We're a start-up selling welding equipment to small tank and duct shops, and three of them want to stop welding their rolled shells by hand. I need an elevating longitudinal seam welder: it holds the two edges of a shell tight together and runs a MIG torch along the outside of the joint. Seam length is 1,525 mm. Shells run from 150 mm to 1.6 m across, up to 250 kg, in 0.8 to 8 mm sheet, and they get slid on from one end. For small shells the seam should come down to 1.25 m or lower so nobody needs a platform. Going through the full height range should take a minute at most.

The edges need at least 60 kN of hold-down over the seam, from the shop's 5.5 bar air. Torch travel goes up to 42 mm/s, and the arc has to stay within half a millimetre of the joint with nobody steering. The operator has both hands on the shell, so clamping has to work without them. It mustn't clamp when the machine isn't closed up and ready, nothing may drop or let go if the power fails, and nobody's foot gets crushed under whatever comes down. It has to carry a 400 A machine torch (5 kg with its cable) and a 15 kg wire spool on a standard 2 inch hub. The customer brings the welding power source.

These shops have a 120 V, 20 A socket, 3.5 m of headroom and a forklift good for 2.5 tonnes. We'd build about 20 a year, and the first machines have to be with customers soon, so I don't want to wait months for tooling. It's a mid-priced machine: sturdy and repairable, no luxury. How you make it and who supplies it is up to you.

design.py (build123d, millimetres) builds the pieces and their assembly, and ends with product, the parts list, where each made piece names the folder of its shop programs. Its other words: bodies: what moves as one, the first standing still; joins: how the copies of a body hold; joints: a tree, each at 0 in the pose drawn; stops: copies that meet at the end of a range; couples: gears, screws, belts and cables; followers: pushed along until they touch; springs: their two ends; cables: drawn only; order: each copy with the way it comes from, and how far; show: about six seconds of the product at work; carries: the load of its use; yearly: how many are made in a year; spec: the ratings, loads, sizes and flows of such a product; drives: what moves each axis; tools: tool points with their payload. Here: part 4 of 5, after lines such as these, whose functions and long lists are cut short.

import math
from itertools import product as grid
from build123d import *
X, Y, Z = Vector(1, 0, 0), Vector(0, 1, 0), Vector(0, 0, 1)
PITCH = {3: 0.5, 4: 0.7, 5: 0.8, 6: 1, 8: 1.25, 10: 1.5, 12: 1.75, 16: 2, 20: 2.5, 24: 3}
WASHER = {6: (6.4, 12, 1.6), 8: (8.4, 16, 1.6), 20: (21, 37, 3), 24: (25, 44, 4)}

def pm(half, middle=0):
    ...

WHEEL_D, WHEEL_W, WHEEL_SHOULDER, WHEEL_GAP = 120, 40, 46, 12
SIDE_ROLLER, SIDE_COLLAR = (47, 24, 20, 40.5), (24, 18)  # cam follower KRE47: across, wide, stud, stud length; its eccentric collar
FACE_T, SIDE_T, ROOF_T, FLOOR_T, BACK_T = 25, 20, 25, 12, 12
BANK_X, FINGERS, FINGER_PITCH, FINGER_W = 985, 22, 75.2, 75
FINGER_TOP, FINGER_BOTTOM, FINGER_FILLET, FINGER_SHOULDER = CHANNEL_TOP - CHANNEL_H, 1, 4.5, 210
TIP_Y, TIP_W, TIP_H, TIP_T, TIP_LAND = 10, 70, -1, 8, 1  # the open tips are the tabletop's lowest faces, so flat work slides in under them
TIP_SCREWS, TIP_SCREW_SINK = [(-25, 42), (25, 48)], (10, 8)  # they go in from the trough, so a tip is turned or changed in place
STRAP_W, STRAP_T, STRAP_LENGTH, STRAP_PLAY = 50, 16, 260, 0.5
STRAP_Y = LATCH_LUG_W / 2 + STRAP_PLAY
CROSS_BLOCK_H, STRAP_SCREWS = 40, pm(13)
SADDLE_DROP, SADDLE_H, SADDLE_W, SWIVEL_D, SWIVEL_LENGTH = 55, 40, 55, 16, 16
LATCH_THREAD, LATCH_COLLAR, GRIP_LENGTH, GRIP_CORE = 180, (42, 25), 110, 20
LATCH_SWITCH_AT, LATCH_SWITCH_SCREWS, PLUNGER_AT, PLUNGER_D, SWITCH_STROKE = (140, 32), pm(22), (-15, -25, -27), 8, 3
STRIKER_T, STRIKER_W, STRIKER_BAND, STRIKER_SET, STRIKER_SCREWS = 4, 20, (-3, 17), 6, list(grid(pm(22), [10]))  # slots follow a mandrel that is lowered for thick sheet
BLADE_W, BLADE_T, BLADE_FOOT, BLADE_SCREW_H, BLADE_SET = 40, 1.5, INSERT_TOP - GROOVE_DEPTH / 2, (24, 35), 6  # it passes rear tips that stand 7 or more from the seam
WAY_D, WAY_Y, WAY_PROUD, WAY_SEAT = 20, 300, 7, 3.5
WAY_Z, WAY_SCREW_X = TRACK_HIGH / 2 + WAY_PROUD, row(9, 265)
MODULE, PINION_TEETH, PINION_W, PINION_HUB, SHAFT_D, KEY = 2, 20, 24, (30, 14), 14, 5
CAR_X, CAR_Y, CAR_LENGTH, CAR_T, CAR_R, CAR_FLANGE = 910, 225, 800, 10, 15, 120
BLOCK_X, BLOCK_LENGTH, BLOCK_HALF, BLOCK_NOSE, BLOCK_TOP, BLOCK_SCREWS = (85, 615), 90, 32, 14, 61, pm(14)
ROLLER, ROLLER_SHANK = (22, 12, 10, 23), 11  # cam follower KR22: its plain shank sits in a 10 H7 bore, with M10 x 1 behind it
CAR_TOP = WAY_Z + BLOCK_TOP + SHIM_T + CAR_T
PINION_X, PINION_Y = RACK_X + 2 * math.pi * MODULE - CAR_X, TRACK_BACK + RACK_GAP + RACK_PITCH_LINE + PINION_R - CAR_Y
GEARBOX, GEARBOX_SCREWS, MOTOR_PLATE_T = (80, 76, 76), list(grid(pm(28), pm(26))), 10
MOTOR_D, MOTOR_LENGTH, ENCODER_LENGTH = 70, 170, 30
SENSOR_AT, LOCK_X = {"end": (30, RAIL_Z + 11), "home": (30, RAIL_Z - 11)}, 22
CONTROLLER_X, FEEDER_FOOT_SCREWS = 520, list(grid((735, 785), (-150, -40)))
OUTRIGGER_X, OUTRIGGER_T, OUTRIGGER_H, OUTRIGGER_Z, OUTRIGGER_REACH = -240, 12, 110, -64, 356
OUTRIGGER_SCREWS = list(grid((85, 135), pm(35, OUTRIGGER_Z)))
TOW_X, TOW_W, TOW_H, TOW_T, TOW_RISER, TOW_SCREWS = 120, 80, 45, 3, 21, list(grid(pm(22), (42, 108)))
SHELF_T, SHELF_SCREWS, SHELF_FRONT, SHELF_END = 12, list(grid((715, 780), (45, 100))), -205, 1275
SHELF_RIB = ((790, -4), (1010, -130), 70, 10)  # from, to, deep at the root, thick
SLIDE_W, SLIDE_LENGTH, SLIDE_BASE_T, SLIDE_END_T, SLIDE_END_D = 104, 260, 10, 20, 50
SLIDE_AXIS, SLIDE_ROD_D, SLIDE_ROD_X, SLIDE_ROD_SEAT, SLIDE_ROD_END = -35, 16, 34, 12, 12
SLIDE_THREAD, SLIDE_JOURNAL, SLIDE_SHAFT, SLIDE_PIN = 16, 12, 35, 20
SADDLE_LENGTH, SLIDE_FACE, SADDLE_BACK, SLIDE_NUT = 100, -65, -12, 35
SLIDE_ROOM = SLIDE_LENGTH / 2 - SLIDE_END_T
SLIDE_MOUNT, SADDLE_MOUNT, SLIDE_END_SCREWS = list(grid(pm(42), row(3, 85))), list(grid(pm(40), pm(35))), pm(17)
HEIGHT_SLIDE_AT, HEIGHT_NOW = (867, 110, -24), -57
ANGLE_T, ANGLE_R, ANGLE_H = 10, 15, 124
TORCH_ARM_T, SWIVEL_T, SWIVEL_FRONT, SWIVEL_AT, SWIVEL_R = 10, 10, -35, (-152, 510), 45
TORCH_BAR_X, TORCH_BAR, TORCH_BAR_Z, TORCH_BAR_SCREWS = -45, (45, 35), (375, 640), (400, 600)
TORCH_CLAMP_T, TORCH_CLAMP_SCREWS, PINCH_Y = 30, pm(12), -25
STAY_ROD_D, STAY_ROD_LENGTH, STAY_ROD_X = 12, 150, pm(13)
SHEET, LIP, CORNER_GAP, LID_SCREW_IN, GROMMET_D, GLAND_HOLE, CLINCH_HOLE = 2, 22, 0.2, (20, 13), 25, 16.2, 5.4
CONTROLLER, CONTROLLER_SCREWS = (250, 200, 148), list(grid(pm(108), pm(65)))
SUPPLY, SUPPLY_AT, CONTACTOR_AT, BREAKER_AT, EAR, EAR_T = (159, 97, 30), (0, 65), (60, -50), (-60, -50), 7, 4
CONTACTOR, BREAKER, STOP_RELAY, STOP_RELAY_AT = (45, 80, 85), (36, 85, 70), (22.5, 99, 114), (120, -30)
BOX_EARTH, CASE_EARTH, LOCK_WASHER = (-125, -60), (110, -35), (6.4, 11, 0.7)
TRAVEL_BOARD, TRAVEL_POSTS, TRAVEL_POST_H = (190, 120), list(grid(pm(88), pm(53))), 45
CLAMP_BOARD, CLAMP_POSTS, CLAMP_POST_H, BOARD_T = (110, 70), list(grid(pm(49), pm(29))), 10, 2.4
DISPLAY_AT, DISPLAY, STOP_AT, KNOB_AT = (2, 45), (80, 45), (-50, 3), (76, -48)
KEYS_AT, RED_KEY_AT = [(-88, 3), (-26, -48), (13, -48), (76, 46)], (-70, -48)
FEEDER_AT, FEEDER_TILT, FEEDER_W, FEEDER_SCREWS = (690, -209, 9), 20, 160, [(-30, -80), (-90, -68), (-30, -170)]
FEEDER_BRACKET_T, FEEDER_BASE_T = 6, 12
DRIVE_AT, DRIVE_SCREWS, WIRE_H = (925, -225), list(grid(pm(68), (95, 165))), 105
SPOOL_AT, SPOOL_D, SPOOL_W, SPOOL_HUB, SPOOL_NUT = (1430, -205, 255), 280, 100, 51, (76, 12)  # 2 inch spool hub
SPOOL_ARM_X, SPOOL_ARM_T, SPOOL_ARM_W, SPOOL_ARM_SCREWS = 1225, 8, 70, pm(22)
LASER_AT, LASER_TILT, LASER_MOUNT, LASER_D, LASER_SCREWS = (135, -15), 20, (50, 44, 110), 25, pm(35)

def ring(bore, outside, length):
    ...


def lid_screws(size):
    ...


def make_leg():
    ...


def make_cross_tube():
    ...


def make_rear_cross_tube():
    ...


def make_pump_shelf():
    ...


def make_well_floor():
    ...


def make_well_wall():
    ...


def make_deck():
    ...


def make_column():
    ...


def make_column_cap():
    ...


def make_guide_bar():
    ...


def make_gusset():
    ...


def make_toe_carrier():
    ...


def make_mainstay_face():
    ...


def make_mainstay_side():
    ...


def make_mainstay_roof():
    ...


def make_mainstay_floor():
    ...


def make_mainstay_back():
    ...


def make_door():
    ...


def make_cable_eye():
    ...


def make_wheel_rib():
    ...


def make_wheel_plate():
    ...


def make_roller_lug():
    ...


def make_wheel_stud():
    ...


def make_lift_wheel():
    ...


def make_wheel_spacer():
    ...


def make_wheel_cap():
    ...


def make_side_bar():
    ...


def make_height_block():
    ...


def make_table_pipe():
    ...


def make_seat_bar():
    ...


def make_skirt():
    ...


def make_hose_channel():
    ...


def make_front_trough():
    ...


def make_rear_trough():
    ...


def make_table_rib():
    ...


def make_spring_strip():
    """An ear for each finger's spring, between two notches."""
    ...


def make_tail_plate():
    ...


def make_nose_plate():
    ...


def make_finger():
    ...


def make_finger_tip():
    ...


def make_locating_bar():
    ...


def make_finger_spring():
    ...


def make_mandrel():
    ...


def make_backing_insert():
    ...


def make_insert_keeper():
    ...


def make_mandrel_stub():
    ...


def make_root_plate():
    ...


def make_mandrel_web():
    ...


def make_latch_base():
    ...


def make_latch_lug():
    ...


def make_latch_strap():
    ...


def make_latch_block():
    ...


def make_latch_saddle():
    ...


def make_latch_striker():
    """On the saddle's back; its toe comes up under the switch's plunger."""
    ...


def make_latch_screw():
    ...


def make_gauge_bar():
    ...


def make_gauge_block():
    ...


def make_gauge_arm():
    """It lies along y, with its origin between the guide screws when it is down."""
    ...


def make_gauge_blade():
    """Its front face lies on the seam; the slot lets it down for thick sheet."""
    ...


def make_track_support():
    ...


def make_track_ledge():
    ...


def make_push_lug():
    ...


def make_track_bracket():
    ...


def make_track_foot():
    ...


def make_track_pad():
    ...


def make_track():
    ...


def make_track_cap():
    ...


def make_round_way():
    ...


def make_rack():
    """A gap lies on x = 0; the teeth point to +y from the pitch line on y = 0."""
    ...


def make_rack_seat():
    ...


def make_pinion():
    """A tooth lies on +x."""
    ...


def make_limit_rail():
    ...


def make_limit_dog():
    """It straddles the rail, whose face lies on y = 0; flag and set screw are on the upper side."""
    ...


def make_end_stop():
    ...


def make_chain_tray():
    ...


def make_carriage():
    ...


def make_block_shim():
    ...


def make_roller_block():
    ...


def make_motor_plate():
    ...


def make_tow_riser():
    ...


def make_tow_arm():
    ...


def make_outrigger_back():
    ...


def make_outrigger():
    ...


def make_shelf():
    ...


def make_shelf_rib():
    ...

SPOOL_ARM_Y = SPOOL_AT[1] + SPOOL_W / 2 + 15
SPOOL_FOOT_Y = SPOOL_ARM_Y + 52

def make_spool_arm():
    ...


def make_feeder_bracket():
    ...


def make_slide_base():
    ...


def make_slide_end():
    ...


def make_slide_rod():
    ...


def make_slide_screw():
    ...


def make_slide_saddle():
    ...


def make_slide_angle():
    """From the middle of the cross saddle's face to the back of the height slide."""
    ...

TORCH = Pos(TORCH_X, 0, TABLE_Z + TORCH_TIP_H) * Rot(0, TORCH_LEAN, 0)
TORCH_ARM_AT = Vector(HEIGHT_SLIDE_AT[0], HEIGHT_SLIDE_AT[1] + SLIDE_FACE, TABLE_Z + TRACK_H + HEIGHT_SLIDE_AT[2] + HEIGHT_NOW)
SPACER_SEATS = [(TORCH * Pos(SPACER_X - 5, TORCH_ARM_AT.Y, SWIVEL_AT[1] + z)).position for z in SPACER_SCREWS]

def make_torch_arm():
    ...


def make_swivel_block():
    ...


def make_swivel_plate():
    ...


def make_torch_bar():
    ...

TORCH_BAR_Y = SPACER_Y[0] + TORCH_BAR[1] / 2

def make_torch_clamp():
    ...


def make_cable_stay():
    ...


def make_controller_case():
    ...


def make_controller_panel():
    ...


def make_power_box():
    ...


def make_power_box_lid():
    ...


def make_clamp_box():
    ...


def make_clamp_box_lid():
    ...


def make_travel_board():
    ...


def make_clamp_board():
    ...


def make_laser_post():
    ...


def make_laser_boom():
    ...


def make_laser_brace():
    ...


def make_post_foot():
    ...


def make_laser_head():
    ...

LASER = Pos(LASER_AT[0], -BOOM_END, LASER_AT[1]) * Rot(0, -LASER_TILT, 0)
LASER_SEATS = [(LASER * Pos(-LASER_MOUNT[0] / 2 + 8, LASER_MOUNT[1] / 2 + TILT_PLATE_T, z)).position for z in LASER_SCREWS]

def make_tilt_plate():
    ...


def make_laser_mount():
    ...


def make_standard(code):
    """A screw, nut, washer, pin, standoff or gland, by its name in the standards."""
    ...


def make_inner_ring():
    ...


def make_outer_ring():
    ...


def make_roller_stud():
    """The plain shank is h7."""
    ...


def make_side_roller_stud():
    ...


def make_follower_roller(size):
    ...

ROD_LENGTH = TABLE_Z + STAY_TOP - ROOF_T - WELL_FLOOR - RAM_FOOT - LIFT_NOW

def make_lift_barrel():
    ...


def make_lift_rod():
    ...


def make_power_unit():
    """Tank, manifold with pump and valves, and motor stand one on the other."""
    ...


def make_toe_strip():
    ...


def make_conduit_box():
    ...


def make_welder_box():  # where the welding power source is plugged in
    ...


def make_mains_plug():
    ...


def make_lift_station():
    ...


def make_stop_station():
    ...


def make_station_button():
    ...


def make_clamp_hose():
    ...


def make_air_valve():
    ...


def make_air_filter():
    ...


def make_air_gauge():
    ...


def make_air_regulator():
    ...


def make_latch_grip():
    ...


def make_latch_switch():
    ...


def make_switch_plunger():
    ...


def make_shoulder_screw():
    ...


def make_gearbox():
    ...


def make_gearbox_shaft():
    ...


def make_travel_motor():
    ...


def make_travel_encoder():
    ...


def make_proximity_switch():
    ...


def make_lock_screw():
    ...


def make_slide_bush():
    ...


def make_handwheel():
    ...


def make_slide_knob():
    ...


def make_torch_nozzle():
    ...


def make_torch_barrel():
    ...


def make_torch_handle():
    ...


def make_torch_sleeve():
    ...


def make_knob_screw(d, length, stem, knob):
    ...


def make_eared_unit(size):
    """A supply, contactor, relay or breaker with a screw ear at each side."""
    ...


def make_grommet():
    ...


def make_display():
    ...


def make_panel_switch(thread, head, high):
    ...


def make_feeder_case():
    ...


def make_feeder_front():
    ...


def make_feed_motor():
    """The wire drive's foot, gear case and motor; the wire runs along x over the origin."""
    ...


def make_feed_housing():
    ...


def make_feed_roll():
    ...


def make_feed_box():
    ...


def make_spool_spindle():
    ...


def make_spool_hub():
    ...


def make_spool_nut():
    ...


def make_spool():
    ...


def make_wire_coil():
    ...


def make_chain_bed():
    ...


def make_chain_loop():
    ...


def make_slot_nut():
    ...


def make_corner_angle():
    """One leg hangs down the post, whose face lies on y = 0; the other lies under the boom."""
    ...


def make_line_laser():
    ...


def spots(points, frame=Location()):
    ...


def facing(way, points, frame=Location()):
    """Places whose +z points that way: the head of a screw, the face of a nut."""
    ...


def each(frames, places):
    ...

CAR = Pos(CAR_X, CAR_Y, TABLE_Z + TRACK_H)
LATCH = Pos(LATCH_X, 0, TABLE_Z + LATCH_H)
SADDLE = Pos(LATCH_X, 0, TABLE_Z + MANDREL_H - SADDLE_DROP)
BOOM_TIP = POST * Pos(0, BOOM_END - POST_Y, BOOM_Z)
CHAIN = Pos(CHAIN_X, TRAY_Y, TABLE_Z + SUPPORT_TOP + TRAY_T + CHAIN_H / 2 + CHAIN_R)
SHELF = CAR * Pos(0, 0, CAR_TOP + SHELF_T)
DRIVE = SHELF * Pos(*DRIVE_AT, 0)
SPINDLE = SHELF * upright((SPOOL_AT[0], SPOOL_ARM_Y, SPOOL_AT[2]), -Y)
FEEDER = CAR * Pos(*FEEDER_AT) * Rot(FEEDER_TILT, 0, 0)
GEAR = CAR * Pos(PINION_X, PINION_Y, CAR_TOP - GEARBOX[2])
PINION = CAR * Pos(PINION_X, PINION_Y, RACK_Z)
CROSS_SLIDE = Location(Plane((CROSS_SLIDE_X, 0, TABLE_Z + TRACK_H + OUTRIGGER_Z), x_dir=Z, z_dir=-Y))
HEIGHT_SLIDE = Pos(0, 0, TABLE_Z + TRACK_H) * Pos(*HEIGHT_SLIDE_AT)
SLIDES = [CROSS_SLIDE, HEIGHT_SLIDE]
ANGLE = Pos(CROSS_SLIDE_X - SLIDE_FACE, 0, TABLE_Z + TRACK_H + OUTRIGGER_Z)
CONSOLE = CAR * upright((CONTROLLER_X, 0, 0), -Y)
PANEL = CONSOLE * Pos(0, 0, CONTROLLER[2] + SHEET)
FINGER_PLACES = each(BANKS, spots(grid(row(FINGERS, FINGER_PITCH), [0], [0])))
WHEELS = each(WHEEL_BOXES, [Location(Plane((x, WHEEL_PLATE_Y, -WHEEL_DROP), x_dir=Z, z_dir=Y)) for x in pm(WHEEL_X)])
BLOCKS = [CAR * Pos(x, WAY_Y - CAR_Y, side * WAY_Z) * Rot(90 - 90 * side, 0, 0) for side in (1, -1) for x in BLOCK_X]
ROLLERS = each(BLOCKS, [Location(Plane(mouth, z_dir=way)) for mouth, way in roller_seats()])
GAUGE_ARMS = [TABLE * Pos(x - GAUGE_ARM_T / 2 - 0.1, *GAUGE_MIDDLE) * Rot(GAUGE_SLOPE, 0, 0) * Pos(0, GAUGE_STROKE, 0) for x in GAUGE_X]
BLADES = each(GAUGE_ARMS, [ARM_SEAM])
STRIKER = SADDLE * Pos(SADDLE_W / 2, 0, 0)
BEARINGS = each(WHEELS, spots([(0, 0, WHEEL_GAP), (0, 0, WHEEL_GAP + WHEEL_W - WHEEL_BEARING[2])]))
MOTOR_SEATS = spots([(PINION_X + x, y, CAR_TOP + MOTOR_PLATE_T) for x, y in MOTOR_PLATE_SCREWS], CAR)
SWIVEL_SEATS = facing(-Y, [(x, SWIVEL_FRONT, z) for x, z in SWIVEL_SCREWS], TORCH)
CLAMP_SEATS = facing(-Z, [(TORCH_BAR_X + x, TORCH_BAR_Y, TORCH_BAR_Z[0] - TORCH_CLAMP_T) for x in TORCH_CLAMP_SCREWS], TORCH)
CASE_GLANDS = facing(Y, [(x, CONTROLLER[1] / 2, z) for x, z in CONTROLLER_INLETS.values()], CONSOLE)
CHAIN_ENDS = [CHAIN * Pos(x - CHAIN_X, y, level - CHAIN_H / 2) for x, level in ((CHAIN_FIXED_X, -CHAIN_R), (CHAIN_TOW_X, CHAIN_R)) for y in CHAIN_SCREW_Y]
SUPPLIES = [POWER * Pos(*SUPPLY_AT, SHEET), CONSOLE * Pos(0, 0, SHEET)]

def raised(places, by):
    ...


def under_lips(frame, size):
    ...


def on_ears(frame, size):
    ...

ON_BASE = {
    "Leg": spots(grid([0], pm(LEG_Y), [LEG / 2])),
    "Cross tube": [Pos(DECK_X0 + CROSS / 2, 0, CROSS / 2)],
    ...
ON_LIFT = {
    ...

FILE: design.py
    "Mount screw": facing(Y, LASER_SEATS, BOOM_TIP),
    "Line laser": [BOOM_TIP * LASER * Pos(4, 0, 0)],
    "Laser knob": facing(X, [(4 + LASER_D / 2 + 12, 0, 25)], BOOM_TIP * LASER),
}

ON_CARRIAGE = {
    "Carriage": [CAR],
    "Roller block": BLOCKS,
    "Block shim": raised(BLOCKS, BLOCK_TOP),
    "Block screw": each(BLOCKS, spots(grid(BLOCK_SCREWS, [0], [CAR_TOP - WAY_Z]))),
    "Roller stud": ROLLERS,
    "Lock screw": facing(-Z, [(LOCK_X, WAY_Y - CAR_Y, -CAR_TOP)], CAR),
    "Proximity switch": facing(-Y, [(x, 0, z) for x, z in SENSOR_AT.values()], CAR),
    "Motor plate": [CAR * Pos(PINION_X, 0, CAR_TOP)],
    "Motor plate washer": MOTOR_SEATS,
    "Motor plate screw": raised(MOTOR_SEATS, WASHER[8][2]),
    "Travel gearbox": [GEAR],
    "Gearbox screw": spots([(x, y, GEARBOX[2] + MOTOR_PLATE_T) for x, y in GEARBOX_SCREWS], GEAR),
    "Travel motor": facing(-X, [(-GEARBOX[0] / 2, 0, GEARBOX[2] / 2)], GEAR),
    "Travel encoder": facing(-X, [(-GEARBOX[0] / 2 - MOTOR_LENGTH, 0, GEARBOX[2] / 2)], GEAR),
    "Tow riser": [CAR * Pos(TOW_X, 0, CAR_TOP)],
    "Tow arm": [CAR * Pos(TOW_X, 0, CAR_TOP + TOW_RISER)],
    "Tow screw": spots([(TOW_X + x, y, CAR_TOP + TOW_RISER + TOW_T) for x, y in TOW_SCREWS], CAR),
    "Chain loop": [CHAIN],
    "Loop screw": raised(CHAIN_ENDS[2:], 5),
    "Loop nut": each(CHAIN_ENDS[2:], facing(-Z, [(0, 0, -TOW_T)])),
    "Outrigger back": [CAR],
    "Outrigger": [Pos(CROSS_SLIDE.position)],

    "Outrigger screw": facing(-Y, [(x, -OUTRIGGER_T, z) for x, z in OUTRIGGER_SCREWS], CAR),
    "Cross slide screw": facing(Y, [(x, OUTRIGGER_T, z) for x, z in SLIDE_MOUNT], CROSS_SLIDE),
    "Controller case": [CONSOLE],
    "Panel nut": under_lips(CONSOLE, CONTROLLER),
    "Controller screw": spots([(x, y, SHEET) for x, y in CONTROLLER_SCREWS], CONSOLE),
    "Case earth washer": [CONSOLE * Pos(*CASE_EARTH, SHEET)],
    "Case earth screw": [CONSOLE * Pos(*CASE_EARTH, SHEET + LOCK_WASHER[2])],
    "Travel supply": SUPPLIES[1:],
    "Supply screw": on_ears(SUPPLIES[1], SUPPLY),
    "Travel post": spots([(x, y, 0) for x, y in TRAVEL_POSTS], CONSOLE),
    "Travel board": [CONSOLE * Pos(0, 0, TRAVEL_POST_H)],
    "Travel board screw": spots([(x, y, TRAVEL_POST_H + BOARD_T) for x, y in TRAVEL_POSTS], CONSOLE),
    "Controller gland": CASE_GLANDS,
    "Controller gland nut": each(CASE_GLANDS, facing(-Z, [(0, 0, -SHEET)])),
    "Controller panel": raised([PANEL], -SHEET),
    "Panel screw": spots([(x, y, 0) for x, y in lid_screws(CONTROLLER)], PANEL),
    "Display": [PANEL * Pos(*DISPLAY_AT, 0)],
    "Emergency stop": [PANEL * Pos(*STOP_AT, 0)],
    "Emergency stop nut": facing(-Z, [(*STOP_AT, -SHEET)], PANEL),
    "Key": spots([(*at, 0) for at in KEYS_AT], PANEL),
    "Stop key": [PANEL * Pos(*RED_KEY_AT, 0)],
    "Setting knob": [PANEL * Pos(*KNOB_AT, 0)],
    "Key nut": facing(-Z, [(*at, -SHEET) for at in (*KEYS_AT, RED_KEY_AT, KNOB_AT)], PANEL),
    "Feeder bracket": [CAR],
    "Feeder bracket screw": facing(-Y, [(x, -FEEDER_BRACKET_T, z) for x, z in FEEDER_FOOT_SCREWS], CAR),
    "Feeder control": [FEEDER],
    "Feeder front": [FEEDER],
    "Feeder screw": facing(X, [(FEEDER_W + FEEDER_BRACKET_T, y, z) for y, z in FEEDER_SCREWS], FEEDER),
    "Shelf": [CAR * Pos(0, 0, CAR_TOP)],
    "Shelf rib": [CAR * Pos(*SHELF_RIB[0], CAR_TOP) * Rot(0, 0, math.degrees(math.atan2(SHELF_RIB[1][1] - SHELF_RIB[0][1], SHELF_RIB[1][0] - SHELF_RIB[0][0])))],
    "Shelf screw": spots([(x, y, 0) for x, y in SHELF_SCREWS], SHELF),
    "Feed motor": [DRIVE],
    "Feed housing": [DRIVE],
    "Feed box": [DRIVE],
    "Feed screw": spots([(x, y, 8) for x, y in DRIVE_SCREWS], DRIVE),
    "Spool arm": [SHELF * Pos(SPOOL_ARM_X, SPOOL_ARM_Y, 0)],
    "Spool arm screw": spots([(SPOOL_ARM_X + x, SPOOL_FOOT_Y, SPOOL_ARM_T) for x in SPOOL_ARM_SCREWS], SHELF),
    "Spool spindle": [SPINDLE],
    "Spindle bolt": facing(-Z, [(0, 0, -SPOOL_ARM_T)], SPINDLE),
}

ON_CROSS_SADDLE = {
    "Slide angle": [ANGLE],
    "Angle screw": facing(X, [(ANGLE_T, y, z) for z, y in SADDLE_MOUNT], ANGLE),
    "Height slide screw": facing(Y, [(x, ANGLE_T, z) for x, z in SLIDE_MOUNT if z <= 0], HEIGHT_SLIDE),
}

ON_TORCH = {
    "Torch arm": [Pos(TORCH_ARM_AT)],
    "Torch arm screw": facing(-Y, [(x, -TORCH_ARM_T, z) for x, z in SADDLE_MOUNT], Pos(TORCH_ARM_AT)),
    "Swivel block": [TORCH],
    "Swivel block screw": facing(Y, SPACER_SEATS),
    "Swivel plate": [TORCH * Pos(0, SWIVEL_FRONT, 0)],
    "Swivel washer": SWIVEL_SEATS,
    "Swivel screw": raised(SWIVEL_SEATS, WASHER[8][2]),
    "Torch bar": [TORCH * Pos(TORCH_BAR_X, TORCH_BAR_Y, 0)],
    "Torch bar screw": facing(-Y, grid([TORCH_BAR_X], [SWIVEL_FRONT], TORCH_BAR_SCREWS), TORCH),
    "Cable stay": spots([(TORCH_BAR_X + x, TORCH_BAR_Y, TORCH_BAR_Z[1]) for x in STAY_ROD_X], TORCH),
    "Torch clamp": [TORCH * Pos(0, 0, TORCH_BAR_Z[0] - TORCH_CLAMP_T)],
    "Torch clamp washer": CLAMP_SEATS,
    "Torch clamp screw": raised(CLAMP_SEATS, WASHER[6][2]),
    "Torch knob": facing(X, [(25, PINCH_Y, TORCH_BAR_Z[0] - TORCH_CLAMP_T / 2)], TORCH),
    "Torch nozzle": [TORCH],
    "Torch barrel": [TORCH],
    "Torch handle": [TORCH],
    "Torch sleeve": [TORCH],
}

ON_LATCH = {
    "Latch strap": spots(grid([0], pm(STRAP_Y + STRAP_T / 2), [0]), LATCH),
    "Latch block": [LATCH * Pos(0, 0, CROSS_BLOCK_H / 2 - STRAP_LENGTH)],
    "Strap screw": [place for side in (-1, 1) for place in facing(side * Y, grid(STRAP_SCREWS, [side * (STRAP_Y + STRAP_T)], [CROSS_BLOCK_H / 2 - STRAP_LENGTH]), LATCH)],
}

MOVING = {
    "Lift wheel": raised(WHEELS, WHEEL_GAP),
    "Wheel bearing outer": BEARINGS,
    "Side roller": ON_LIFT["Side roller stud"],
    "Finger": FINGER_PLACES,
    "Finger tip": raised(FINGER_PLACES, TIP_H),
    "Tip screw": each(FINGER_PLACES, spots([(x, y, FINGER_TOP - TIP_SCREW_SINK[1]) for x, y in TIP_SCREWS])),
    "Latch saddle": [SADDLE],
    "Saddle screw": facing(-X, [(-21.6, 0, SWIVEL_LENGTH / 2)], SADDLE),
    "Latch striker": [STRIKER],
    "Striker screw": facing(X, [(STRIKER_T, y, z) for y, z in STRIKER_SCREWS], STRIKER),
    "Latch screw": [SADDLE],
    "Latch nut": facing(-Z, [(0, 0, -STRAP_LENGTH)], LATCH),
    "Latch grip": [SADDLE * Pos(0, 0, -LATCH_THREAD - LATCH_COLLAR[1])],
    "Switch plunger": each(ON_LIFT["Latch switch"], [Pos(*PLUNGER_AT)]),
    "Gauge arm": GAUGE_ARMS,
    "Gauge blade": BLADES,
    "Blade screw": each(BLADES, facing(-Y, grid([0], [0], BLADE_SCREW_H))),
    "Roller": ROLLERS,
    "Gearbox shaft": [GEAR],
    "Pinion": [PINION],
    "Pinion screw": facing(Y, [(0, SHAFT_D / 2 + 8, (PINION_W + PINION_HUB[1]) / 2)], PINION),
    "Slide base": SLIDES,
    "Slide end": each(SLIDES, [Pos(0, 0, -SLIDE_ROOM) * Rot(0, 180, 0), Pos(0, 0, SLIDE_ROOM)]),
    "Slide end screw": each(SLIDES, facing(Y, [(x, 0, z) for z in pm(SLIDE_ROOM + SLIDE_END_T / 2) for x in SLIDE_END_SCREWS])),
    "Slide bush": each(SLIDES, spots([(0, SLIDE_AXIS, -SLIDE_LENGTH / 2), (0, SLIDE_AXIS, SLIDE_ROOM)])),
    "Slide rod": each(SLIDES, spots(grid(pm(SLIDE_ROD_X), [SLIDE_AXIS], [0]))),
    "Lead screw": each(SLIDES, [Pos(0, SLIDE_AXIS, 0)]),
    "Slide saddle": [CROSS_SLIDE, HEIGHT_SLIDE * Pos(0, 0, HEIGHT_NOW)],
    "Handwheel": [CROSS_SLIDE * Pos(0, SLIDE_AXIS, SLIDE_LENGTH / 2 + 1)],
    "Slide knob": [HEIGHT_SLIDE * Pos(0, SLIDE_AXIS, SLIDE_LENGTH / 2 + 1)],
    "Slide pin": each(SLIDES, facing(X, [(-12, SLIDE_AXIS, SLIDE_LENGTH / 2 + SLIDE_PIN)])),
    "Feed roll": facing(Y, [(0, 0, WIRE_H - 21)], DRIVE),
    "Spool hub": [SPINDLE],
    "Spool": raised([SPINDLE], 15),
    "Wire coil": raised([SPINDLE], 20),
    "Spool nut": raised([SPINDLE], 15 + SPOOL_W),
}

AT = ON_BASE | ON_LIFT | ON_CARRIAGE | ON_CROSS_SADDLE | ON_TORCH | ON_LATCH | MOVING

STANDARD = {name: code for code, names in {
    "ISO4762 M4x10": ["Blade screw"],
    "ISO4762 M4x12": ["Keeper screw", "Power unit screw", "Supply screw"],
    "ISO4762 M4x35": ["Valve screw"],
    "ISO4762 M5x10": ["Clamp box screw"],
    "ISO4762 M5x12": ["Hose screw", "Striker screw"],
    "ISO4762 M5x16": ["Station screw", "Junction screw"],
    "ISO4762 M5x20": ["Tip screw"],
    "ISO4762 M5x25": ["Way screw"],
    "ISO4762 M5x30": ["Rack screw"],
    "ISO4762 M5x40": ["Latch switch screw"],
    "ISO4762 M6x12": ["Power box screw", "Controller screw", "Box earth screw", "Case earth screw"],
    "ISO4762 M6x16": ["Filter screw", "Bed screw", "Loop screw"],
    "ISO4762 M6x14": ["Feeder screw"],
    "ISO4762 M6x20": ["Gearbox screw", "Cross slide screw", "Angle screw", "Height slide screw", "Torch arm screw"],
    "ISO4762 M6x30": ["Tow screw"],
    "ISO4762 M6x45": ["Torch clamp screw"],
    "ISO4762 M6x60": ["Gauge block screw"],
    "ISO4762 M8x16": ["Brace screw", "Corner screw", "Feed screw", "Pump screw"],
    "ISO4762 M8x20": ["Motor plate screw", "Spool arm screw", "Tilt screw"],
    "ISO4762 M8x25": ["Post foot screw", "Swivel block screw", "Swivel screw", "Torch bar screw"],
    "ISO4762 M8x30": ["Bar screw"],
    "ISO4762 M8x10": ["Lug screw"],
    "ISO4762 M10x16": ["Feeder bracket screw"],
    "ISO4762 M10x25": ["Outrigger screw", "Shelf screw"],
    "ISO4762 M10x30": ["Spacing screw", "Strap screw"],
    "ISO4762 M10x65": ["End stop screw"],
    "ISO4762 M12x40": ["Latch base screw"],
    "ISO4762 M16x40": ["Cylinder screw"],
    "ISO7380 M4x8": ["Clamp board screw", "Travel board screw", "Clamp lid screw", "Power lid screw", "Panel screw"],
    "ISO7380 M6x12": ["Toe screw", "Door screw"],
    "ISO7380 M8x50": ["Post screw"],
    "ISO7380 M8x55": ["Boom screw"],
    "ISO10642 M5x16": ["Tray screw"],
    "ISO10642 M6x20": ["Rail screw", "Slide end screw", "Mount screw"],
    "ISO10642 M8x16": ["Gauge bar screw"],
    "ISO10642 M8x25": ["Block screw", "Head screw"],
    "ISO10642 M10x25": ["Wheel screw"],
    "ISO4017 M12x16": ["Earth bolt", "Return bolt"],
    "ISO4017 M12x45": ["Side screw"],
    "ISO4017 M16x30": ["Spindle bolt"],
    "ISO4017 M16x60": ["Jack screw"],
    "ISO4017 M20x45": ["Bracket bolt", "Foot bolt"],
    "ISO4017 M20x50": ["Push screw"],
    "ISO4017 M20x60": ["Rod bolt"],
    "ISO4017 M24x70": ["Anchor bolt"],
    "ISO4017 M24x150": ["Height screw"],
    "ISO4026 M5x8": ["Pinion screw", "Dog screw"],
    "ISO4026 M5x16": ["Saddle screw"],
    "ISO4032 M6": ["Bed nut", "Loop nut"],
    "ISO4035 M10": ["Spacing nut"],
    "ISO4035 M12x1": ["Key nut"],
    "ISO4035 M16x1": ["Emergency stop nut"],
    "ISO4035 M16x1.5": ["Box gland nut", "Controller gland nut"],
    "ISO4035 M20x1.5": ["Side roller nut"],
    "ISO4035 M24": ["Latch nut"],
    "ISO7089 M6": ["Torch clamp washer"],
    "ISO7089 M8": ["Bar washer", "Motor plate washer", "Swivel washer"],
    "ISO7089 M20": ["Rod washer", "Bracket washer", "Foot washer"],
    "ISO7089 M24": ["Anchor washer"],
    "ISO2338 4x24": ["Slide pin"],
    "ISO2338 6x28": ["Bar pin"],
    "ISO2338 10x100": ["Latch stop"],
    "ISO2338 20x100": ["Latch pin"],
    "STANDOFF M4x10": ["Clamp post"],
    "STANDOFF M4x45": ["Travel post"],
    "CLINCH M4": ["Clamp lid nut", "Power lid nut", "Panel nut"],
    "GLAND M16": ["Gland", "Box gland", "Controller gland"],
}.items() for name in names}


def placed(name, piece=None):
    piece = make_standard(STANDARD[name]) if piece is None else piece
    return [place * piece for place in AT[name]]


if __name__ == "__main__":
    assembly = Compound(children=[
        *placed("Leg", make_leg()),  # Leg
        *placed("Cross tube", make_cross_tube()),  # Cross tube
        *placed("Rear cross tube", make_rear_cross_tube()),  # Rear cross tube
        *placed("Pump shelf", make_pump_shelf()),  # Pump shelf
        *placed("Well floor", make_well_floor()),  # Well floor
        *placed("Well wall", make_well_wall()),  # Well wall
        *placed("Deck", make_deck()),  # Deck
        *placed("Column", make_column()),  # Column
        *placed("Column cap", make_column_cap()),  # Column cap
        *placed("Guide bar", make_guide_bar()),  # Guide bar
        *placed("Gusset", make_gusset()),  # Gusset
        *placed("Toe carrier", make_toe_carrier()),  # Toe carrier
        *placed("Toe screw"),  # Toe screw
        *placed("Toe strip", make_toe_strip()),  # Toe strip
        *placed("Conduit box", make_conduit_box()),  # Conduit box
        *placed("Welder box", make_welder_box()),  # Welder box
        *placed("Mains plug", make_mains_plug()),  # Mains plug
        *placed("Lift station", make_lift_station()),  # Lift station
        *placed("Stop station", make_stop_station()),  # Stop station
        *placed("Lift button", make_station_button()),  # Lift button
        *placed("Stop button", make_station_button()),  # Stop button
        *placed("Station screw"),  # Station screw
        *placed("Power unit", make_power_unit()),  # Power unit
        *placed("Pump screw"),  # Pump screw
        *placed("Lift cylinder", make_lift_barrel()),  # Lift cylinder
        *placed("Cylinder screw"),  # Cylinder screw
        *placed("Lift rod", make_lift_rod()),  # Lift rod
        *placed("Rod bolt"),  # Rod bolt
        *placed("Rod washer"),  # Rod washer
        *placed("Mainstay face", make_mainstay_face()),  # Mainstay face
        *placed("Mainstay side", make_mainstay_side()),  # Mainstay side
        *placed("Mainstay roof", make_mainstay_roof()),  # Mainstay roof
        *placed("Mainstay floor", make_mainstay_floor()),  # Mainstay floor
        *placed("Mainstay back", make_mainstay_back()),  # Mainstay back
        *placed("Door", make_door()),  # Door
        *placed("Door screw"),  # Door screw
        *placed("Wheel rib", make_wheel_rib()),  # Wheel rib
        *placed("Wheel plate", make_wheel_plate()),  # Wheel plate
        *placed("Roller lug", make_roller_lug()),  # Roller lug
        *placed("Wheel stud", make_wheel_stud()),  # Wheel stud
        *placed("Wheel bearing inner", make_inner_ring()),  # Wheel bearing inner
        *placed("Wheel spacer", make_wheel_spacer()),  # Wheel spacer
        *placed("Wheel cap", make_wheel_cap()),  # Wheel cap
        *placed("Wheel screw"),  # Wheel screw
        *placed("Side roller stud", make_side_roller_stud()),  # Side roller stud
        *placed("Side roller nut"),  # Side roller nut
        *placed("Cable eye", make_cable_eye()),  # Cable eye
        *placed("Side bar", make_side_bar()),  # Side bar
        *placed("Height block", make_height_block()),  # Height block
        *placed("Gland"),  # Gland
        *placed("Air gauge", make_air_gauge()),  # Air gauge
        *placed("Air regulator", make_air_regulator()),  # Air regulator
        *placed("Air filter", make_air_filter()),  # Air filter
        *placed("Filter screw"),  # Filter screw
        *placed("Earth bolt"),  # Earth bolt
        *placed("Air valve", make_air_valve()),  # Air valve
        *placed("Valve screw"),  # Valve screw
        *placed("Clamp box", make_clamp_box()),  # Clamp box
        *placed("Clamp box screw"),  # Clamp box screw
        *placed("Clamp post"),  # Clamp post
        *placed("Clamp board", make_clamp_board()),  # Clamp board
        *placed("Clamp board screw"),  # Clamp board screw
        *placed("Clamp box lid", make_clamp_box_lid()),  # Clamp box lid
        *placed("Clamp lid screw"),  # Clamp lid screw
        *placed("Clamp grommet", make_grommet()),  # Clamp grommet
        *placed("Power box", make_power_box()),  # Power box
        *placed("Power box screw"),  # Power box screw
        *placed("Box earth washer", ring(*LOCK_WASHER)),  # Box earth washer
        *placed("Box earth screw"),  # Box earth screw
        *placed("Valve supply", make_eared_unit(SUPPLY)),  # Valve supply
        *placed("Pump contactor", make_eared_unit(CONTACTOR)),  # Pump contactor
        *placed("Main breaker", make_eared_unit(BREAKER)),  # Main breaker
        *placed("Stop relay", make_eared_unit(STOP_RELAY)),  # Stop relay
        *placed("Power unit screw"),  # Power unit screw
        *placed("Power box lid", make_power_box_lid()),  # Power box lid
        *placed("Power lid screw"),  # Power lid screw
        *placed("Power grommet", make_grommet()),  # Power grommet
        *placed("Box gland"),  # Box gland
        *placed("Box gland nut"),  # Box gland nut
        *placed("Power lid nut"),  # Power lid nut
        *placed("Clamp lid nut"),  # Clamp lid nut
        *placed("Table pipe", make_table_pipe()),  # Table pipe
        *placed("Seat bar", make_seat_bar()),  # Seat bar
        *placed("Skirt", make_skirt()),  # Skirt
        *placed("Hose channel", make_hose_channel()),  # Hose channel
        *placed("Table rib", make_table_rib()),  # Table rib
        *placed("Spring strip", make_spring_strip()),  # Spring strip
        *placed("Front trough", make_front_trough()),  # Front trough
        *placed("Rear trough", make_rear_trough()),  # Rear trough
        *placed("Nose plate", make_nose_plate()),  # Nose plate
        *placed("Tail plate", make_tail_plate()),  # Tail plate
        *placed("Clamp hose", make_clamp_hose()),  # Clamp hose
        *placed("Hose screw"),  # Hose screw
        *placed("Finger spring", make_finger_spring()),  # Finger spring
        *placed("Locating bar", make_locating_bar()),  # Locating bar
        *placed("Bar pin"),  # Bar pin
        *placed("Bar washer"),  # Bar washer
        *placed("Bar screw"),  # Bar screw
        *placed("Spacing nut"),  # Spacing nut
        *placed("Spacing screw"),  # Spacing screw
        *placed("Mandrel", make_mandrel()),  # Mandrel
        *placed("Mandrel stub", make_mandrel_stub()),  # Mandrel stub
        *placed("Backing insert", make_backing_insert()),  # Backing insert
        *placed("Insert keeper", make_insert_keeper()),  # Insert keeper
        *placed("Keeper screw"),  # Keeper screw
        *placed("Root plate", make_root_plate()),  # Root plate
        *placed("Mandrel web", make_mandrel_web()),  # Mandrel web
        *placed("Anchor washer"),  # Anchor washer
        *placed("Anchor bolt"),  # Anchor bolt
        *placed("Return bolt"),  # Return bolt
        *placed("Lug screw"),  # Lug screw
        *placed("Jack screw"),  # Jack screw
        *placed("Side screw"),  # Side screw
        *placed("Height screw"),  # Height screw
        *placed("Latch base", make_latch_base()),  # Latch base
        *placed("Latch base screw"),  # Latch base screw
        *placed("Latch lug", make_latch_lug()),  # Latch lug
        *placed("Latch pin"),  # Latch pin
        *placed("Latch stop"),  # Latch stop
        *placed("Latch switch", make_latch_switch()),  # Latch switch
        *placed("Latch switch screw"),  # Latch switch screw
        *placed("Junction box", make_conduit_box()),  # Junction box
        *placed("Junction screw"),  # Junction screw
        *placed("Gauge bar", make_gauge_bar()),  # Gauge bar
        *placed("Gauge bar screw"),  # Gauge bar screw
        *placed("Gauge block", make_gauge_block()),  # Gauge block
        *placed("Gauge block screw"),  # Gauge block screw
        *placed("Gauge guide", make_shoulder_screw()),  # Gauge guide
        *placed("Gauge knob", make_knob_screw(6, 20, 6, 20)),  # Gauge knob
        *placed("Track support", make_track_support()),  # Track support
        *placed("Track ledge", make_track_ledge()),  # Track ledge
        *placed("Push lug", make_push_lug()),  # Push lug
        *placed("Push screw"),  # Push screw
        *placed("Track bracket", make_track_bracket()),  # Track bracket
        *placed("Track pad", make_track_pad()),  # Track pad
        *placed("Track foot", make_track_foot()),  # Track foot
        *placed("Bracket washer"),  # Bracket washer
        *placed("Bracket bolt"),  # Bracket bolt
        *placed("Foot washer"),  # Foot washer
        *placed("Foot bolt"),  # Foot bolt
        *placed("Track", make_track()),  # Track
        *placed("Track cap", make_track_cap()),  # Track cap
        *placed("Round way", make_round_way()),  # Round way
        *placed("Way screw"),  # Way screw
        *placed("Rack seat", make_rack_seat()),  # Rack seat
        *placed("Rack", make_rack()),  # Rack
        *placed("Rack screw"),  # Rack screw
        *placed("Limit rail", make_limit_rail()),  # Limit rail
        *placed("Rail screw"),  # Rail screw
        *placed("Limit dog", make_limit_dog()),  # Limit dog
        *placed("Dog screw"),  # Dog screw
        *placed("End stop", make_end_stop()),  # End stop
        *placed("End stop screw"),  # End stop screw
        *placed("Chain tray", make_chain_tray()),  # Chain tray
        *placed("Tray screw"),  # Tray screw
        *placed("Chain bed", make_chain_bed()),  # Chain bed
        *placed("Bed screw"),  # Bed screw
        *placed("Bed nut"),  # Bed nut
        *placed("Post foot", make_post_foot()),  # Post foot
        *placed("Post foot screw"),  # Post foot screw
        *placed("Laser post", make_laser_post()),  # Laser post
        *placed("Post screw"),  # Post screw
        *placed("Laser boom", make_laser_boom()),  # Laser boom
        *placed("Boom screw"),  # Boom screw
        *placed("Laser brace", make_laser_brace()),  # Laser brace
        *placed("Corner angle", make_corner_angle()),  # Corner angle
        *placed("Corner screw"),  # Corner screw
        *placed("Slot nut", make_slot_nut()),  # Slot nut
        *placed("Brace screw"),  # Brace screw
        *placed("Laser head", make_laser_head()),  # Laser head
        *placed("Head screw"),  # Head screw
        *placed("Tilt plate", make_tilt_plate()),  # Tilt plate
        *placed("Tilt screw"),  # Tilt screw
        *placed("Laser mount", make_laser_mount()),  # Laser mount
        *placed("Mount screw"),  # Mount screw
        *placed("Line laser", make_line_laser()),  # Line laser
        *placed("Laser knob", make_knob_screw(6, 12, 12, 60)),  # Laser knob
        *placed("Carriage", make_carriage()),  # Carriage
        *placed("Roller block", make_roller_block()),  # Roller block
        *placed("Block shim", make_block_shim()),  # Block shim
        *placed("Block screw"),  # Block screw
        *placed("Roller stud", make_roller_stud()),  # Roller stud
        *placed("Lock screw", make_lock_screw()),  # Lock screw
        *placed("Proximity switch", make_proximity_switch()),  # Proximity switch
        *placed("Motor plate", make_motor_plate()),  # Motor plate
        *placed("Motor plate washer"),  # Motor plate washer
        *placed("Motor plate screw"),  # Motor plate screw
        *placed("Travel gearbox", make_gearbox()),  # Travel gearbox
        *placed("Gearbox screw"),  # Gearbox screw
        *placed("Travel motor", make_travel_motor()),  # Travel motor
        *placed("Travel encoder", make_travel_encoder()),  # Travel encoder
        *placed("Tow riser", make_tow_riser()),  # Tow riser
        *placed("Tow arm", make_tow_arm()),  # Tow arm
        *placed("Tow screw"),  # Tow screw
        *placed("Chain loop", make_chain_loop()),  # Chain loop
        *placed("Loop screw"),  # Loop screw
        *placed("Loop nut"),  # Loop nut
        *placed("Outrigger back", make_outrigger_back()),  # Outrigger back
        *placed("Outrigger", make_outrigger()),  # Outrigger
        *placed("Outrigger screw"),  # Outrigger screw
        *placed("Cross slide screw"),  # Cross slide screw
        *placed("Controller case", make_controller_case()),  # Controller case
        *placed("Panel nut"),  # Panel nut
        *placed("Controller screw"),  # Controller screw
        *placed("Case earth washer", ring(*LOCK_WASHER)),  # Case earth washer
        *placed("Case earth screw"),  # Case earth screw
        *placed("Travel supply", make_eared_unit(SUPPLY)),  # Travel supply
        *placed("Supply screw"),  # Supply screw
        *placed("Travel post"),  # Travel post
        *placed("Travel board", make_travel_board()),  # Travel board
        *placed("Travel board screw"),  # Travel board screw
        *placed("Controller gland"),  # Controller gland
        *placed("Controller gland nut"),  # Controller gland nut
        *placed("Controller panel", make_controller_panel()),  # Controller panel
        *placed("Panel screw"),  # Panel screw
        *placed("Display", make_display()),  # Display
        *placed("Emergency stop", make_panel_switch(16, 32, 24)),  # Emergency stop
        *placed("Emergency stop nut"),  # Emergency stop nut
        *placed("Key", make_panel_switch(12, 16, 6)),  # Key
        *placed("Stop key", make_panel_switch(12, 16, 6)),  # Stop key
        *placed("Setting knob", make_panel_switch(12, 28, 20)),  # Setting knob
        *placed("Key nut"),  # Key nut
        *placed("Feeder bracket", make_feeder_bracket()),  # Feeder bracket
        *placed("Feeder bracket screw"),  # Feeder bracket screw
        *placed("Feeder control", make_feeder_case()),  # Feeder control
        *placed("Feeder front", make_feeder_front()),  # Feeder front
        *placed("Feeder screw"),  # Feeder screw
        *placed("Shelf", make_shelf()),  # Shelf
        *placed("Shelf rib", make_shelf_rib()),  # Shelf rib
        *placed("Shelf screw"),  # Shelf screw
        *placed("Feed motor", make_feed_motor()),  # Feed motor
        *placed("Feed housing", make_feed_housing()),  # Feed housing
        *placed("Feed box", make_feed_box()),  # Feed box
        *placed("Feed screw"),  # Feed screw
        *placed("Spool arm", make_spool_arm()),  # Spool arm
        *placed("Spool arm screw"),  # Spool arm screw
        *placed("Spool spindle", make_spool_spindle()),  # Spool spindle
        *placed("Spindle bolt"),  # Spindle bolt
        *placed("Slide angle", make_slide_angle()),  # Slide angle
        *placed("Angle screw"),  # Angle screw
        *placed("Height slide screw"),  # Height slide screw
        *placed("Torch arm", make_torch_arm()),  # Torch arm
        *placed("Torch arm screw"),  # Torch arm screw
        *placed("Swivel block", make_swivel_block()),  # Swivel block
        *placed("Swivel block screw"),  # Swivel block screw
        *placed("Swivel plate", make_swivel_plate()),  # Swivel plate
        *placed("Swivel washer"),  # Swivel washer
        *placed("Swivel screw"),  # Swivel screw
        *placed("Torch bar", make_torch_bar()),  # Torch bar
        *placed("Torch bar screw"),  # Torch bar screw
        *placed("Cable stay", make_cable_stay()),  # Cable stay
        *placed("Torch clamp", make_torch_clamp()),  # Torch clamp
        *placed("Torch clamp washer"),  # Torch clamp washer
        *placed("Torch clamp screw"),  # Torch clamp screw
        *placed("Torch knob", make_knob_screw(8, 45, 45, 32)),  # Torch knob
        *placed("Torch nozzle", make_torch_nozzle()),  # Torch nozzle
        *placed("Torch barrel", make_torch_barrel()),  # Torch barrel
        *placed("Torch handle", make_torch_handle()),  # Torch handle
        *placed("Torch sleeve", make_torch_sleeve()),  # Torch sleeve
        *placed("Latch strap", make_latch_strap()),  # Latch strap
        *placed("Latch block", make_latch_block()),  # Latch block
        *placed("Strap screw"),  # Strap screw
        *placed("Lift wheel", make_lift_wheel()),  # Lift wheel
        *placed("Wheel bearing outer", make_outer_ring()),  # Wheel bearing outer
        *placed("Side roller", make_follower_roller(SIDE_ROLLER)),  # Side roller
        *placed("Finger", make_finger()),  # Finger
        *placed("Finger tip", make_finger_tip()),  # Finger tip
        *placed("Tip screw"),  # Tip screw
        *placed("Latch saddle", make_latch_saddle()),  # Latch saddle
        *placed("Saddle screw"),  # Saddle screw
        *placed("Latch striker", make_latch_striker()),  # Latch striker
        *placed("Striker screw"),  # Striker screw
        *placed("Latch screw", make_latch_screw()),  # Latch screw
        *placed("Latch nut"),  # Latch nut
        *placed("Latch grip", make_latch_grip()),  # Latch grip
        *placed("Switch plunger", make_switch_plunger()),  # Switch plunger
        *placed("Gauge arm", make_gauge_arm()),  # Gauge arm
        *placed("Gauge blade", make_gauge_blade()),  # Gauge blade
        *placed("Blade screw"),  # Blade screw
        *placed("Roller", make_follower_roller(ROLLER)),  # Roller
        *placed("Gearbox shaft", make_gearbox_shaft()),  # Gearbox shaft
        *placed("Pinion", make_pinion()),  # Pinion
        *placed("Pinion screw"),  # Pinion screw
        *placed("Slide base", make_slide_base()),  # Slide base
        *placed("Slide end", make_slide_end()),  # Slide end
        *placed("Slide end screw"),  # Slide end screw
        *placed("Slide bush", make_slide_bush()),  # Slide bush
        *placed("Slide rod", make_slide_rod()),  # Slide rod
        *placed("Lead screw", make_slide_screw()),  # Lead screw
        *placed("Slide saddle", make_slide_saddle()),  # Slide saddle
        *placed("Handwheel", make_handwheel()),  # Handwheel
        *placed("Slide knob", make_slide_knob()),  # Slide knob
        *placed("Slide pin"),  # Slide pin
        *placed("Feed roll", make_feed_roll()),  # Feed roll
        *placed("Spool hub", make_spool_hub()),  # Spool hub
        *placed("Spool", make_spool()),  # Spool
        *placed("Wire coil", make_wire_coil()),  # Wire coil
        *placed("Spool nut", make_spool_nut()),  # Spool nut
    ])


# ---------------------------------------------------------------- the product

BLUE, BLACK, TRACK_BLACK = "#3f68bd paint", "black paint", "#33363f paint"
S235, S355, DC01, ALU, PROFILE_ALU, SHEET_ALU = "mild steel S235", "structural steel S355", "steel DC01", "aluminium 6061-T6", "aluminium 6063-T6", "aluminium 5052-H32"

MADE = [
    (S355, BLUE, ["Leg", "Cross tube", "Rear cross tube", "Column", "Table pipe", "Seat bar", "Skirt", "Hose channel", "Side bar", "Height block", "Wheel plate", "Nose plate", "Track support"]),
    (S235, BLUE, ["Well floor", "Well wall", "Deck", "Column cap", "Gusset", "Mainstay face", "Mainstay side", "Mainstay roof", "Mainstay floor", "Mainstay back", "Door", "Wheel rib", "Roller lug",
                  "Table rib", "Spring strip", "Tail plate", "Cable eye", "Pump shelf", "Track pad", "Track ledge", "Push lug", "Track bracket", "Track foot", "Track cap", "Carriage", "Motor plate", "Outrigger back", "Outrigger", "Shelf", "Shelf rib", "Feeder bracket"]),
    (S355, "#4a4a55 paint", ["Guide bar"]),
    (S355, BLACK, ["Mandrel", "Root plate", "Mandrel web"]),
    (S355, TRACK_BLACK, ["Track", "Rack seat"]),
    (S235, BLACK, ["Front trough", "Rear trough", "Gauge bar", "Spool arm"]),
    (S355, "blackened steel", ["Latch base", "Latch lug", "Latch strap", "Latch block", "Latch saddle"]),
    (S235, "blackened steel", ["Insert keeper", "Latch striker", "Gauge block", "Gauge arm", "Gauge blade", "Limit dog", "End stop", "Wheel spacer", "Wheel cap"]),
    ("alloy steel 42CrMo4", "blackened steel", ["Mandrel stub", "Latch screw", "Wheel stud"]),
    ("steel C45", "steel", ["Rack"]),
    ("steel C45", "blackened steel", ["Pinion"]),
    ("stainless steel 303", "stainless steel", ["Lead screw"]),
    ("stainless steel 304", "stainless steel", ["Block shim"]),
    ("case-hardening steel 16MnCr5", "steel", ["Lift wheel"]),
    ("hardened shaft steel", "steel", ["Round way", "Slide rod"]),
    ("spring steel", "steel", ["Finger spring"]),
    ("copper", "copper", ["Finger tip", "Backing insert"]),
    (ALU, "aluminium", ["Toe carrier", "Finger", "Locating bar", "Limit rail", "Roller block", "Tow riser", "Slide base", "Slide end", "Slide saddle", "Torch arm", "Swivel block", "Swivel plate", "Torch bar", "Cable stay",
                        "Laser head", "Tilt plate", "Laser mount"]),
    (PROFILE_ALU, "aluminium", ["Chain tray", "Post foot", "Laser post", "Laser boom", "Laser brace"]),
    (SHEET_ALU, "aluminium", ["Tow arm", "Slide angle"]),
    ("phenolic laminate", "#d6d5b8 plastic", ["Torch clamp"]),
    (DC01, BLACK, ["Controller case"]),
    (DC01, "#9ca1b4 paint", ["Controller panel", "Power box", "Power box lid", "Clamp box", "Clamp box lid"]),
    ("FR4", "green plastic", ["Travel board", "Clamp board"]),
]


def tapped(d, mouths, way, depth, pitch=None):
    return [{"male": False, "d": d, "pitch": pitch or PITCH[d], "from": list(mouth), "to": list(Vector(mouth) + way * depth)} for mouth in mouths]


def male(d, start, end, pitch=None):
    return [{"male": True, "d": d, "pitch": pitch or PITCH[d], "from": [0, 0, start], "to": [0, 0, end]}]


CYLINDER = "single-acting hydraulic cylinder 80 / 50 x 762 with foot flange and holding valve, normally closed, solenoid 24 V 20 W, 100 bar"
GEARMOTOR = "DC servo gearmotor 24 V 90 W with right-angle gearbox 90:1 and encoder 500 lines"
WIRE_DRIVE = "DC motor 24 V 100 W with gearbox 24:1, tachometer and MIG feed head"
MIG_TORCH, FEEDER_CONTROL, SPOOL_BRAKE, WIRE = "MIG machine torch 400 A", "MIG feeder control unit 24 V", "spool hub 51 mm with friction brake", "spool of welding wire 280 x 100, 15 kg"
CABLE_CHAIN, LIFT_KEYS, STOP_KEY = "cable chain 90 x 56, R95, with end brackets", "two-button station 24 V, up and down", "stop button station 24 V, latching, two contacts"
SUPPLY_NAME = "power supply 120 V to 24 V 150 W"

BOUGHT = {  # what it is, finish, material, grams, threads
    "Toe strip": ("ribbon switch 16 x 1635, 24 V", "#8d9096 rubber", "rubber", 250),

    "Conduit box": ("conduit box 48 x 105 with terminals", "#9aa3ad paint", "aluminium", 200),
    "Junction box": ("conduit box 48 x 105 with terminals", "#9aa3ad paint", "aluminium", 200),
    "Welder box": ("connection box with 400 A sockets, gas coupling and 14-pin receptacle", "#9aa3ad paint", "aluminium", 1200),
    "Mains plug": ("mains plug NEMA 5-20P, 120 V 20 A", "black plastic", "PA6", 90),
    "Lift station": (LIFT_KEYS, "#9aa3ad plastic", "PC", 450),
    "Lift button": (LIFT_KEYS, "black plastic", "PC", 20),
    "Stop station": (STOP_KEY, "#9aa3ad plastic", "PC", 250),
    "Stop button": (STOP_KEY, "black plastic", "PC", 20),
    "Power unit": ("hydraulic power unit 120 V 0.75 kW, 4.5 l/min, relief 80 bar, with tank 8 l and 24 V lowering valve", BLACK, "steel", 19000),
    "Lift cylinder": (CYLINDER, BLACK, "steel", 35000),
    "Lift rod": (CYLINDER, "chrome", "steel", 15500, tapped(20, [(0, 0, ROD_LENGTH)], -Z, 40)),
    "Wheel bearing inner": ("BEARING 6205", "steel", "steel", 45),
    "Wheel bearing outer": ("BEARING 6205", "steel", "steel", 85),
    "Side roller stud": ("cam follower KRE47 with eccentric collar, sealed", "steel", "steel", 170, male(20, -SIDE_COLLAR[1] - 1.5, -SIDE_ROLLER[3], 1.5)),
    "Side roller": ("cam follower KRE47 with eccentric collar, sealed", "steel", "steel", 210),
    "Roller stud": ("cam follower KR22, sealed", "steel", "steel", 25, male(10, -ROLLER_SHANK, -ROLLER[3], 1)),
    "Roller": ("cam follower KR22, sealed", "steel", "steel", 20),
    "Air gauge": ("pressure gauge 50, 0 to 10 bar", "black plastic", "steel", 120, male(16, 0, -SIDE_T, 1.5)),
    "Air regulator": ("air regulator 0.5 to 5.5 bar, relieving", "black plastic", "aluminium", 250, male(16, 0, -SIDE_T, 1.5)),
    "Air filter": ("air filter G1/4 with bracket", "grey plastic", "aluminium", 300),
    "Air valve": ("5/3 solenoid valve G1/4, closed centre, two coils 24 V 3 W", "aluminium", "aluminium", 220),
    "Clamp hose": ("double-wall clamp hose 88 x 10 x 1700, ends sealed, 10 bar", "black rubber", "rubber", 1100),
    "Clamp grommet": ("grommet 25", "black rubber", "rubber", 3),
    "Power grommet": ("grommet 25", "black rubber", "rubber", 3),
    "Valve supply": (SUPPLY_NAME, "aluminium", "aluminium", 480),
    "Travel supply": (SUPPLY_NAME, "aluminium", "aluminium", 480),
    "Box earth washer": ("toothed lock washer DIN 6798 A 6.4", "zinc steel", "steel", 0.4),
    "Case earth washer": ("toothed lock washer DIN 6798 A 6.4", "zinc steel", "steel", 0.4),
    "Pump contactor": ("contactor 25 A, coil 24 V", "grey plastic", "PA6", 350),
    "Main breaker": ("circuit breaker 120 V 20 A with terminals", "white plastic", "PA6", 250),
    "Stop relay": ("safety relay 24 V, two channels, three contacts 8 A", "#e0c020 plastic", "PA6", 200),
    "Latch switch": ("limit switch with sprung plunger, 24 V", "grey plastic", "zinc", 150),
    "Switch plunger": ("limit switch with sprung plunger, 24 V", "steel", "steel", 8),
    "Latch grip": ("hand grip 20 x 110", "black rubber", "rubber", 45),
    "Gauge guide": ("shoulder screw ISO 7379 8 x 10", "blackened steel", "steel", 12, male(6, 0, -11)),
    "Gauge knob": ("knob screw M6 x 20", "black plastic", "PA6", 12, male(6, 0, -20)),
    "Chain bed": (CABLE_CHAIN, "#2b2d33 plastic", "PA6", 1700),
    "Chain loop": (CABLE_CHAIN, "#2b2d33 plastic", "PA6", 2000),
    "Slot nut": ("T-slot nut M8, slot 8", "zinc steel", "steel", 12, tapped(8, [(0, 0, -1)], -Z, 10)),
    "Corner angle": ("corner angle 80 x 80 x 38 for slot 8", "aluminium", "aluminium", 130),
    "Line laser": ("line laser 24 V 5 mW", "grey paint", "aluminium", 150),
    "Laser knob": ("knob screw M6 x 12", "black plastic", "PA6", 50, male(6, 0, -12)),
    "Torch knob": ("knob screw M8 x 45", "black plastic", "PA6", 60, male(8, 0, -45)),
    "Lock screw": ("ball knob screw M10 x 70", "black plastic", "steel", 55, male(10, 0, -60)),
    "Proximity switch": ("inductive proximity switch M12, 24 V", "#e08a5a plastic", "brass", 30, male(12, 0, -15, 1)),
    "Travel gearbox": (GEARMOTOR, "dark grey paint", "aluminium", 1500, tapped(6, [(x, y, GEARBOX[2]) for x, y in GEARBOX_SCREWS], -Z, 14)),
    "Travel motor": (GEARMOTOR, BLACK, "steel", 2400),
    "Travel encoder": (GEARMOTOR, "black plastic", "PC", 100),
    "Gearbox shaft": (GEARMOTOR, "steel", "steel", 180),
    "Display": ("four-line display module 5 V with snap-in bezel", "#7d82e8 plastic", "PC", 70),
    "Emergency stop": ("emergency stop switch 16 mm, 24 V 10 A, two contacts", "#c0281e plastic", "PC", 35, male(16, 0, -14, 1)),
    "Key": ("push button 12 mm, 24 V", "black plastic", "PC", 8, male(12, 0, -14, 1)),
    "Stop key": ("push button 12 mm, 24 V", "#a02840 plastic", "PC", 8, male(12, 0, -14, 1)),
    "Setting knob": ("rotary encoder with knob, 5 V", "aluminium", "aluminium", 25, male(12, 0, -14, 1)),
    "Feeder control": (FEEDER_CONTROL, BLUE, "steel", 6500, tapped(6, [(FEEDER_W, y, z) for y, z in FEEDER_SCREWS], -X, 12)),
    "Feeder front": (FEEDER_CONTROL, "black plastic", "PC", 600),
    "Feed motor": (WIRE_DRIVE, "#7c818c paint", "steel", 6500),
    "Feed housing": (WIRE_DRIVE, "#3a3d48 plastic", "aluminium", 1800),
    "Feed box": (WIRE_DRIVE, "black plastic", "PC", 600),
    "Feed roll": (WIRE_DRIVE, "steel", "steel", 340),
    "Spool spindle": (SPOOL_BRAKE, "steel", "steel", 500, tapped(16, [(0, 0, 0)], Z, 30)),
    "Spool hub": (SPOOL_BRAKE, "black plastic", "PA6", 280, male(SPOOL_HUB, SPOOL_W + 15, SPOOL_W + 28, 3)),
    "Spool nut": ("retaining nut for spool hub 51 mm", "black plastic", "PA6", 30, tapped(SPOOL_HUB, [(0, 0, 0)], Z, SPOOL_NUT[1], 3)),
    "Spool": (WIRE, "#2e3036 plastic", "PS", 700),
    "Wire coil": (WIRE, "#85878c paint", "steel", 13000),
    "Slide bush": ("sintered bronze bush 12 x 16 x 20", "bronze", "bronze", 12),
    "Handwheel": ("handwheel 100 with grip, bore 12", "black plastic", "bakelite", 180),
    "Slide knob": ("hand knob 56, bore 12", "black plastic", "bakelite", 70),
    "Torch nozzle": (MIG_TORCH, "copper", "copper", 110),
    "Torch barrel": (MIG_TORCH, "#cfcaa0 paint", "brass", 600),
    "Torch handle": (MIG_TORCH, "black plastic", "PA6", 700),
    "Torch sleeve": (MIG_TORCH, "aluminium", "aluminium", 400),
}

PLANNED_THREADS = {
    "Latch screw": male(24, 0, -LATCH_THREAD),
    "Latch block": tapped(24, [(0, 0, -CROSS_BLOCK_H / 2)], Z, CROSS_BLOCK_H),
    "Lead screw": male(SLIDE_THREAD, *pm(SLIDE_ROOM - 1)),
    "Slide saddle": tapped(SLIDE_THREAD, [(0, SLIDE_AXIS, -SADDLE_LENGTH / 2)], Z, SLIDE_NUT),
    "Cable stay": male(STAY_ROD_D, 0, -15),
    "Torch bar": tapped(STAY_ROD_D, grid(STAY_ROD_X, [0], [TORCH_BAR_Z[1]]), -Z, 17),
}

PIECES = {name: {"folder": name.lower().replace(" ", "_"), "material": material, "finish": finish} for material, finish, names in MADE for name in names}
PIECES |= {name: {"bought": code} for name, code in STANDARD.items()}
for name in ("Spacing screw", "Strap screw", "Striker screw", "Latch base screw", "Height screw", "Lug screw", "Gauge block screw", "Blade screw", "Post screw", "Corner screw", "Cross slide screw", "Feeder screw"):
    PIECES[name]["finish"] = "blackened steel"
PIECES |= {name: dict(zip(("bought", "finish", "material", "grams", "threads"), unit)) for name, unit in BOUGHT.items()}
for name, threads in PLANNED_THREADS.items():
    PIECES[name]["threads"] = threads


def copies(*names):
    """The copies of these pieces; a name with its number stands for itself."""
    return [copy for name in names for copy in ([f"{name}-{k + 1}" for k in range(len(AT[name]))] if name in AT else [name])]


def share(k, among, *names):
    """The k-th of so many equal shares of each piece's copies."""
    return [copy for name in names for copy in copies(name)[k * len(AT[name]) // among:(k + 1) * len(AT[name]) // among]]


def point(frame, *at):
    return list((frame * Pos(*at)).position)


def axis(frame, way=Z):
    return list(Vector(point(frame, *way)) - frame.position)


BODIES = {
    "base": copies(*ON_BASE),
    "table": copies(*ON_LIFT),
    "carriage": copies(*ON_CARRIAGE) + share(0, 2, "Slide base", "Slide end", "Slide end screw", "Slide bush", "Slide rod"),
    "pinion": copies("Gearbox shaft", "Pinion", "Pinion screw"),
    "cross screw": copies("Lead screw-1", "Handwheel", "Slide pin-1"),
    "cross saddle": copies("Slide saddle-1", *ON_CROSS_SADDLE) + share(1, 2, "Slide base", "Slide end", "Slide end screw", "Slide bush", "Slide rod"),
    "height screw": copies("Lead screw-2", "Slide knob", "Slide pin-2"),
    "torch": copies("Slide saddle-2", *ON_TORCH),
    "feed roll": copies("Feed roll"),
    "spool": copies("Spool hub", "Spool", "Wire coil", "Spool nut"),
    "latch": copies(*ON_LATCH),
    "latch switch": copies("Switch plunger"),
    "latch saddle": copies("Latch saddle", "Saddle screw", "Latch striker", "Striker screw"),
    "latch screw": copies("Latch screw", "Latch nut", "Latch grip"),
}
BODIES |= {f"gauge {k + 1}": share(k, 2, "Gauge arm", "Gauge blade", "Blade screw") for k in range(2)}
BODIES |= {f"wheel {k + 1}": share(k, len(WHEELS), "Lift wheel", "Wheel bearing outer") for k in range(len(WHEELS))}
BODIES |= {f"side roller {k + 1}": [copy] for k, copy in enumerate(copies("Side roller"))}
BODIES |= {f"roller {k + 1}": [copy] for k, copy in enumerate(copies("Roller"))}
BODIES |= {f"finger {k + 1}": share(k, 2 * FINGERS, "Finger", "Finger tip", "Tip screw") for k in range(2 * FINGERS)}


def pairs(how, many, few):
    """Joins each copy of the first piece to the copy of the second that its share belongs to."""
    first, second = copies(many), copies(few)
    return [[copy, second[k * len(second) // len(first)], how] for k, copy in enumerate(first)]


def welds(piece, *others):
    """Welds every copy of a piece to every copy of the others."""
    return [[a, b, "weld"] for a, b in grid(copies(piece), copies(*others))]


JOINS = [
    *[join for tube in ("Cross tube", "Rear cross tube") for join in welds(tube, "Leg", "Well floor", "Well wall", "Deck")], *welds("Pump shelf", "Rear cross tube"),
    *welds("Well wall", "Well floor", "Deck"), *welds("Guide bar", "Deck"),
    *welds("Mainstay side", "Mainstay face", "Mainstay roof", "Mainstay floor", "Mainstay back"), *welds("Mainstay face", "Mainstay roof", "Mainstay floor", "Side bar", "Height block"),
    *welds("Mainstay back", "Mainstay roof", "Mainstay floor"),
    *welds("Nose plate", "Table pipe", "Seat bar", "Skirt", "Hose channel", "Front trough", "Rear trough"), *welds("Tail plate", "Table pipe", "Seat bar", "Front trough", "Rear trough"),
    *welds("Front trough", "Table pipe-1", "Hose channel-1", *share(0, 2, "Table rib")), *welds("Rear trough", "Table pipe-2", "Hose channel-2", *share(1, 2, "Table rib")),
    *welds("Track support", "Table pipe-2"), *welds("Track", "Track cap", "Track pad", "Rack seat"), *welds("Mandrel", "Root plate", "Mandrel web"), *welds("Root plate", "Mandrel web"),
    *welds("Latch lug", "Latch base"), *welds("Outrigger", "Outrigger back"), *welds("Shelf", "Shelf rib"), *welds("Cable eye", "Mainstay side-2"),
]
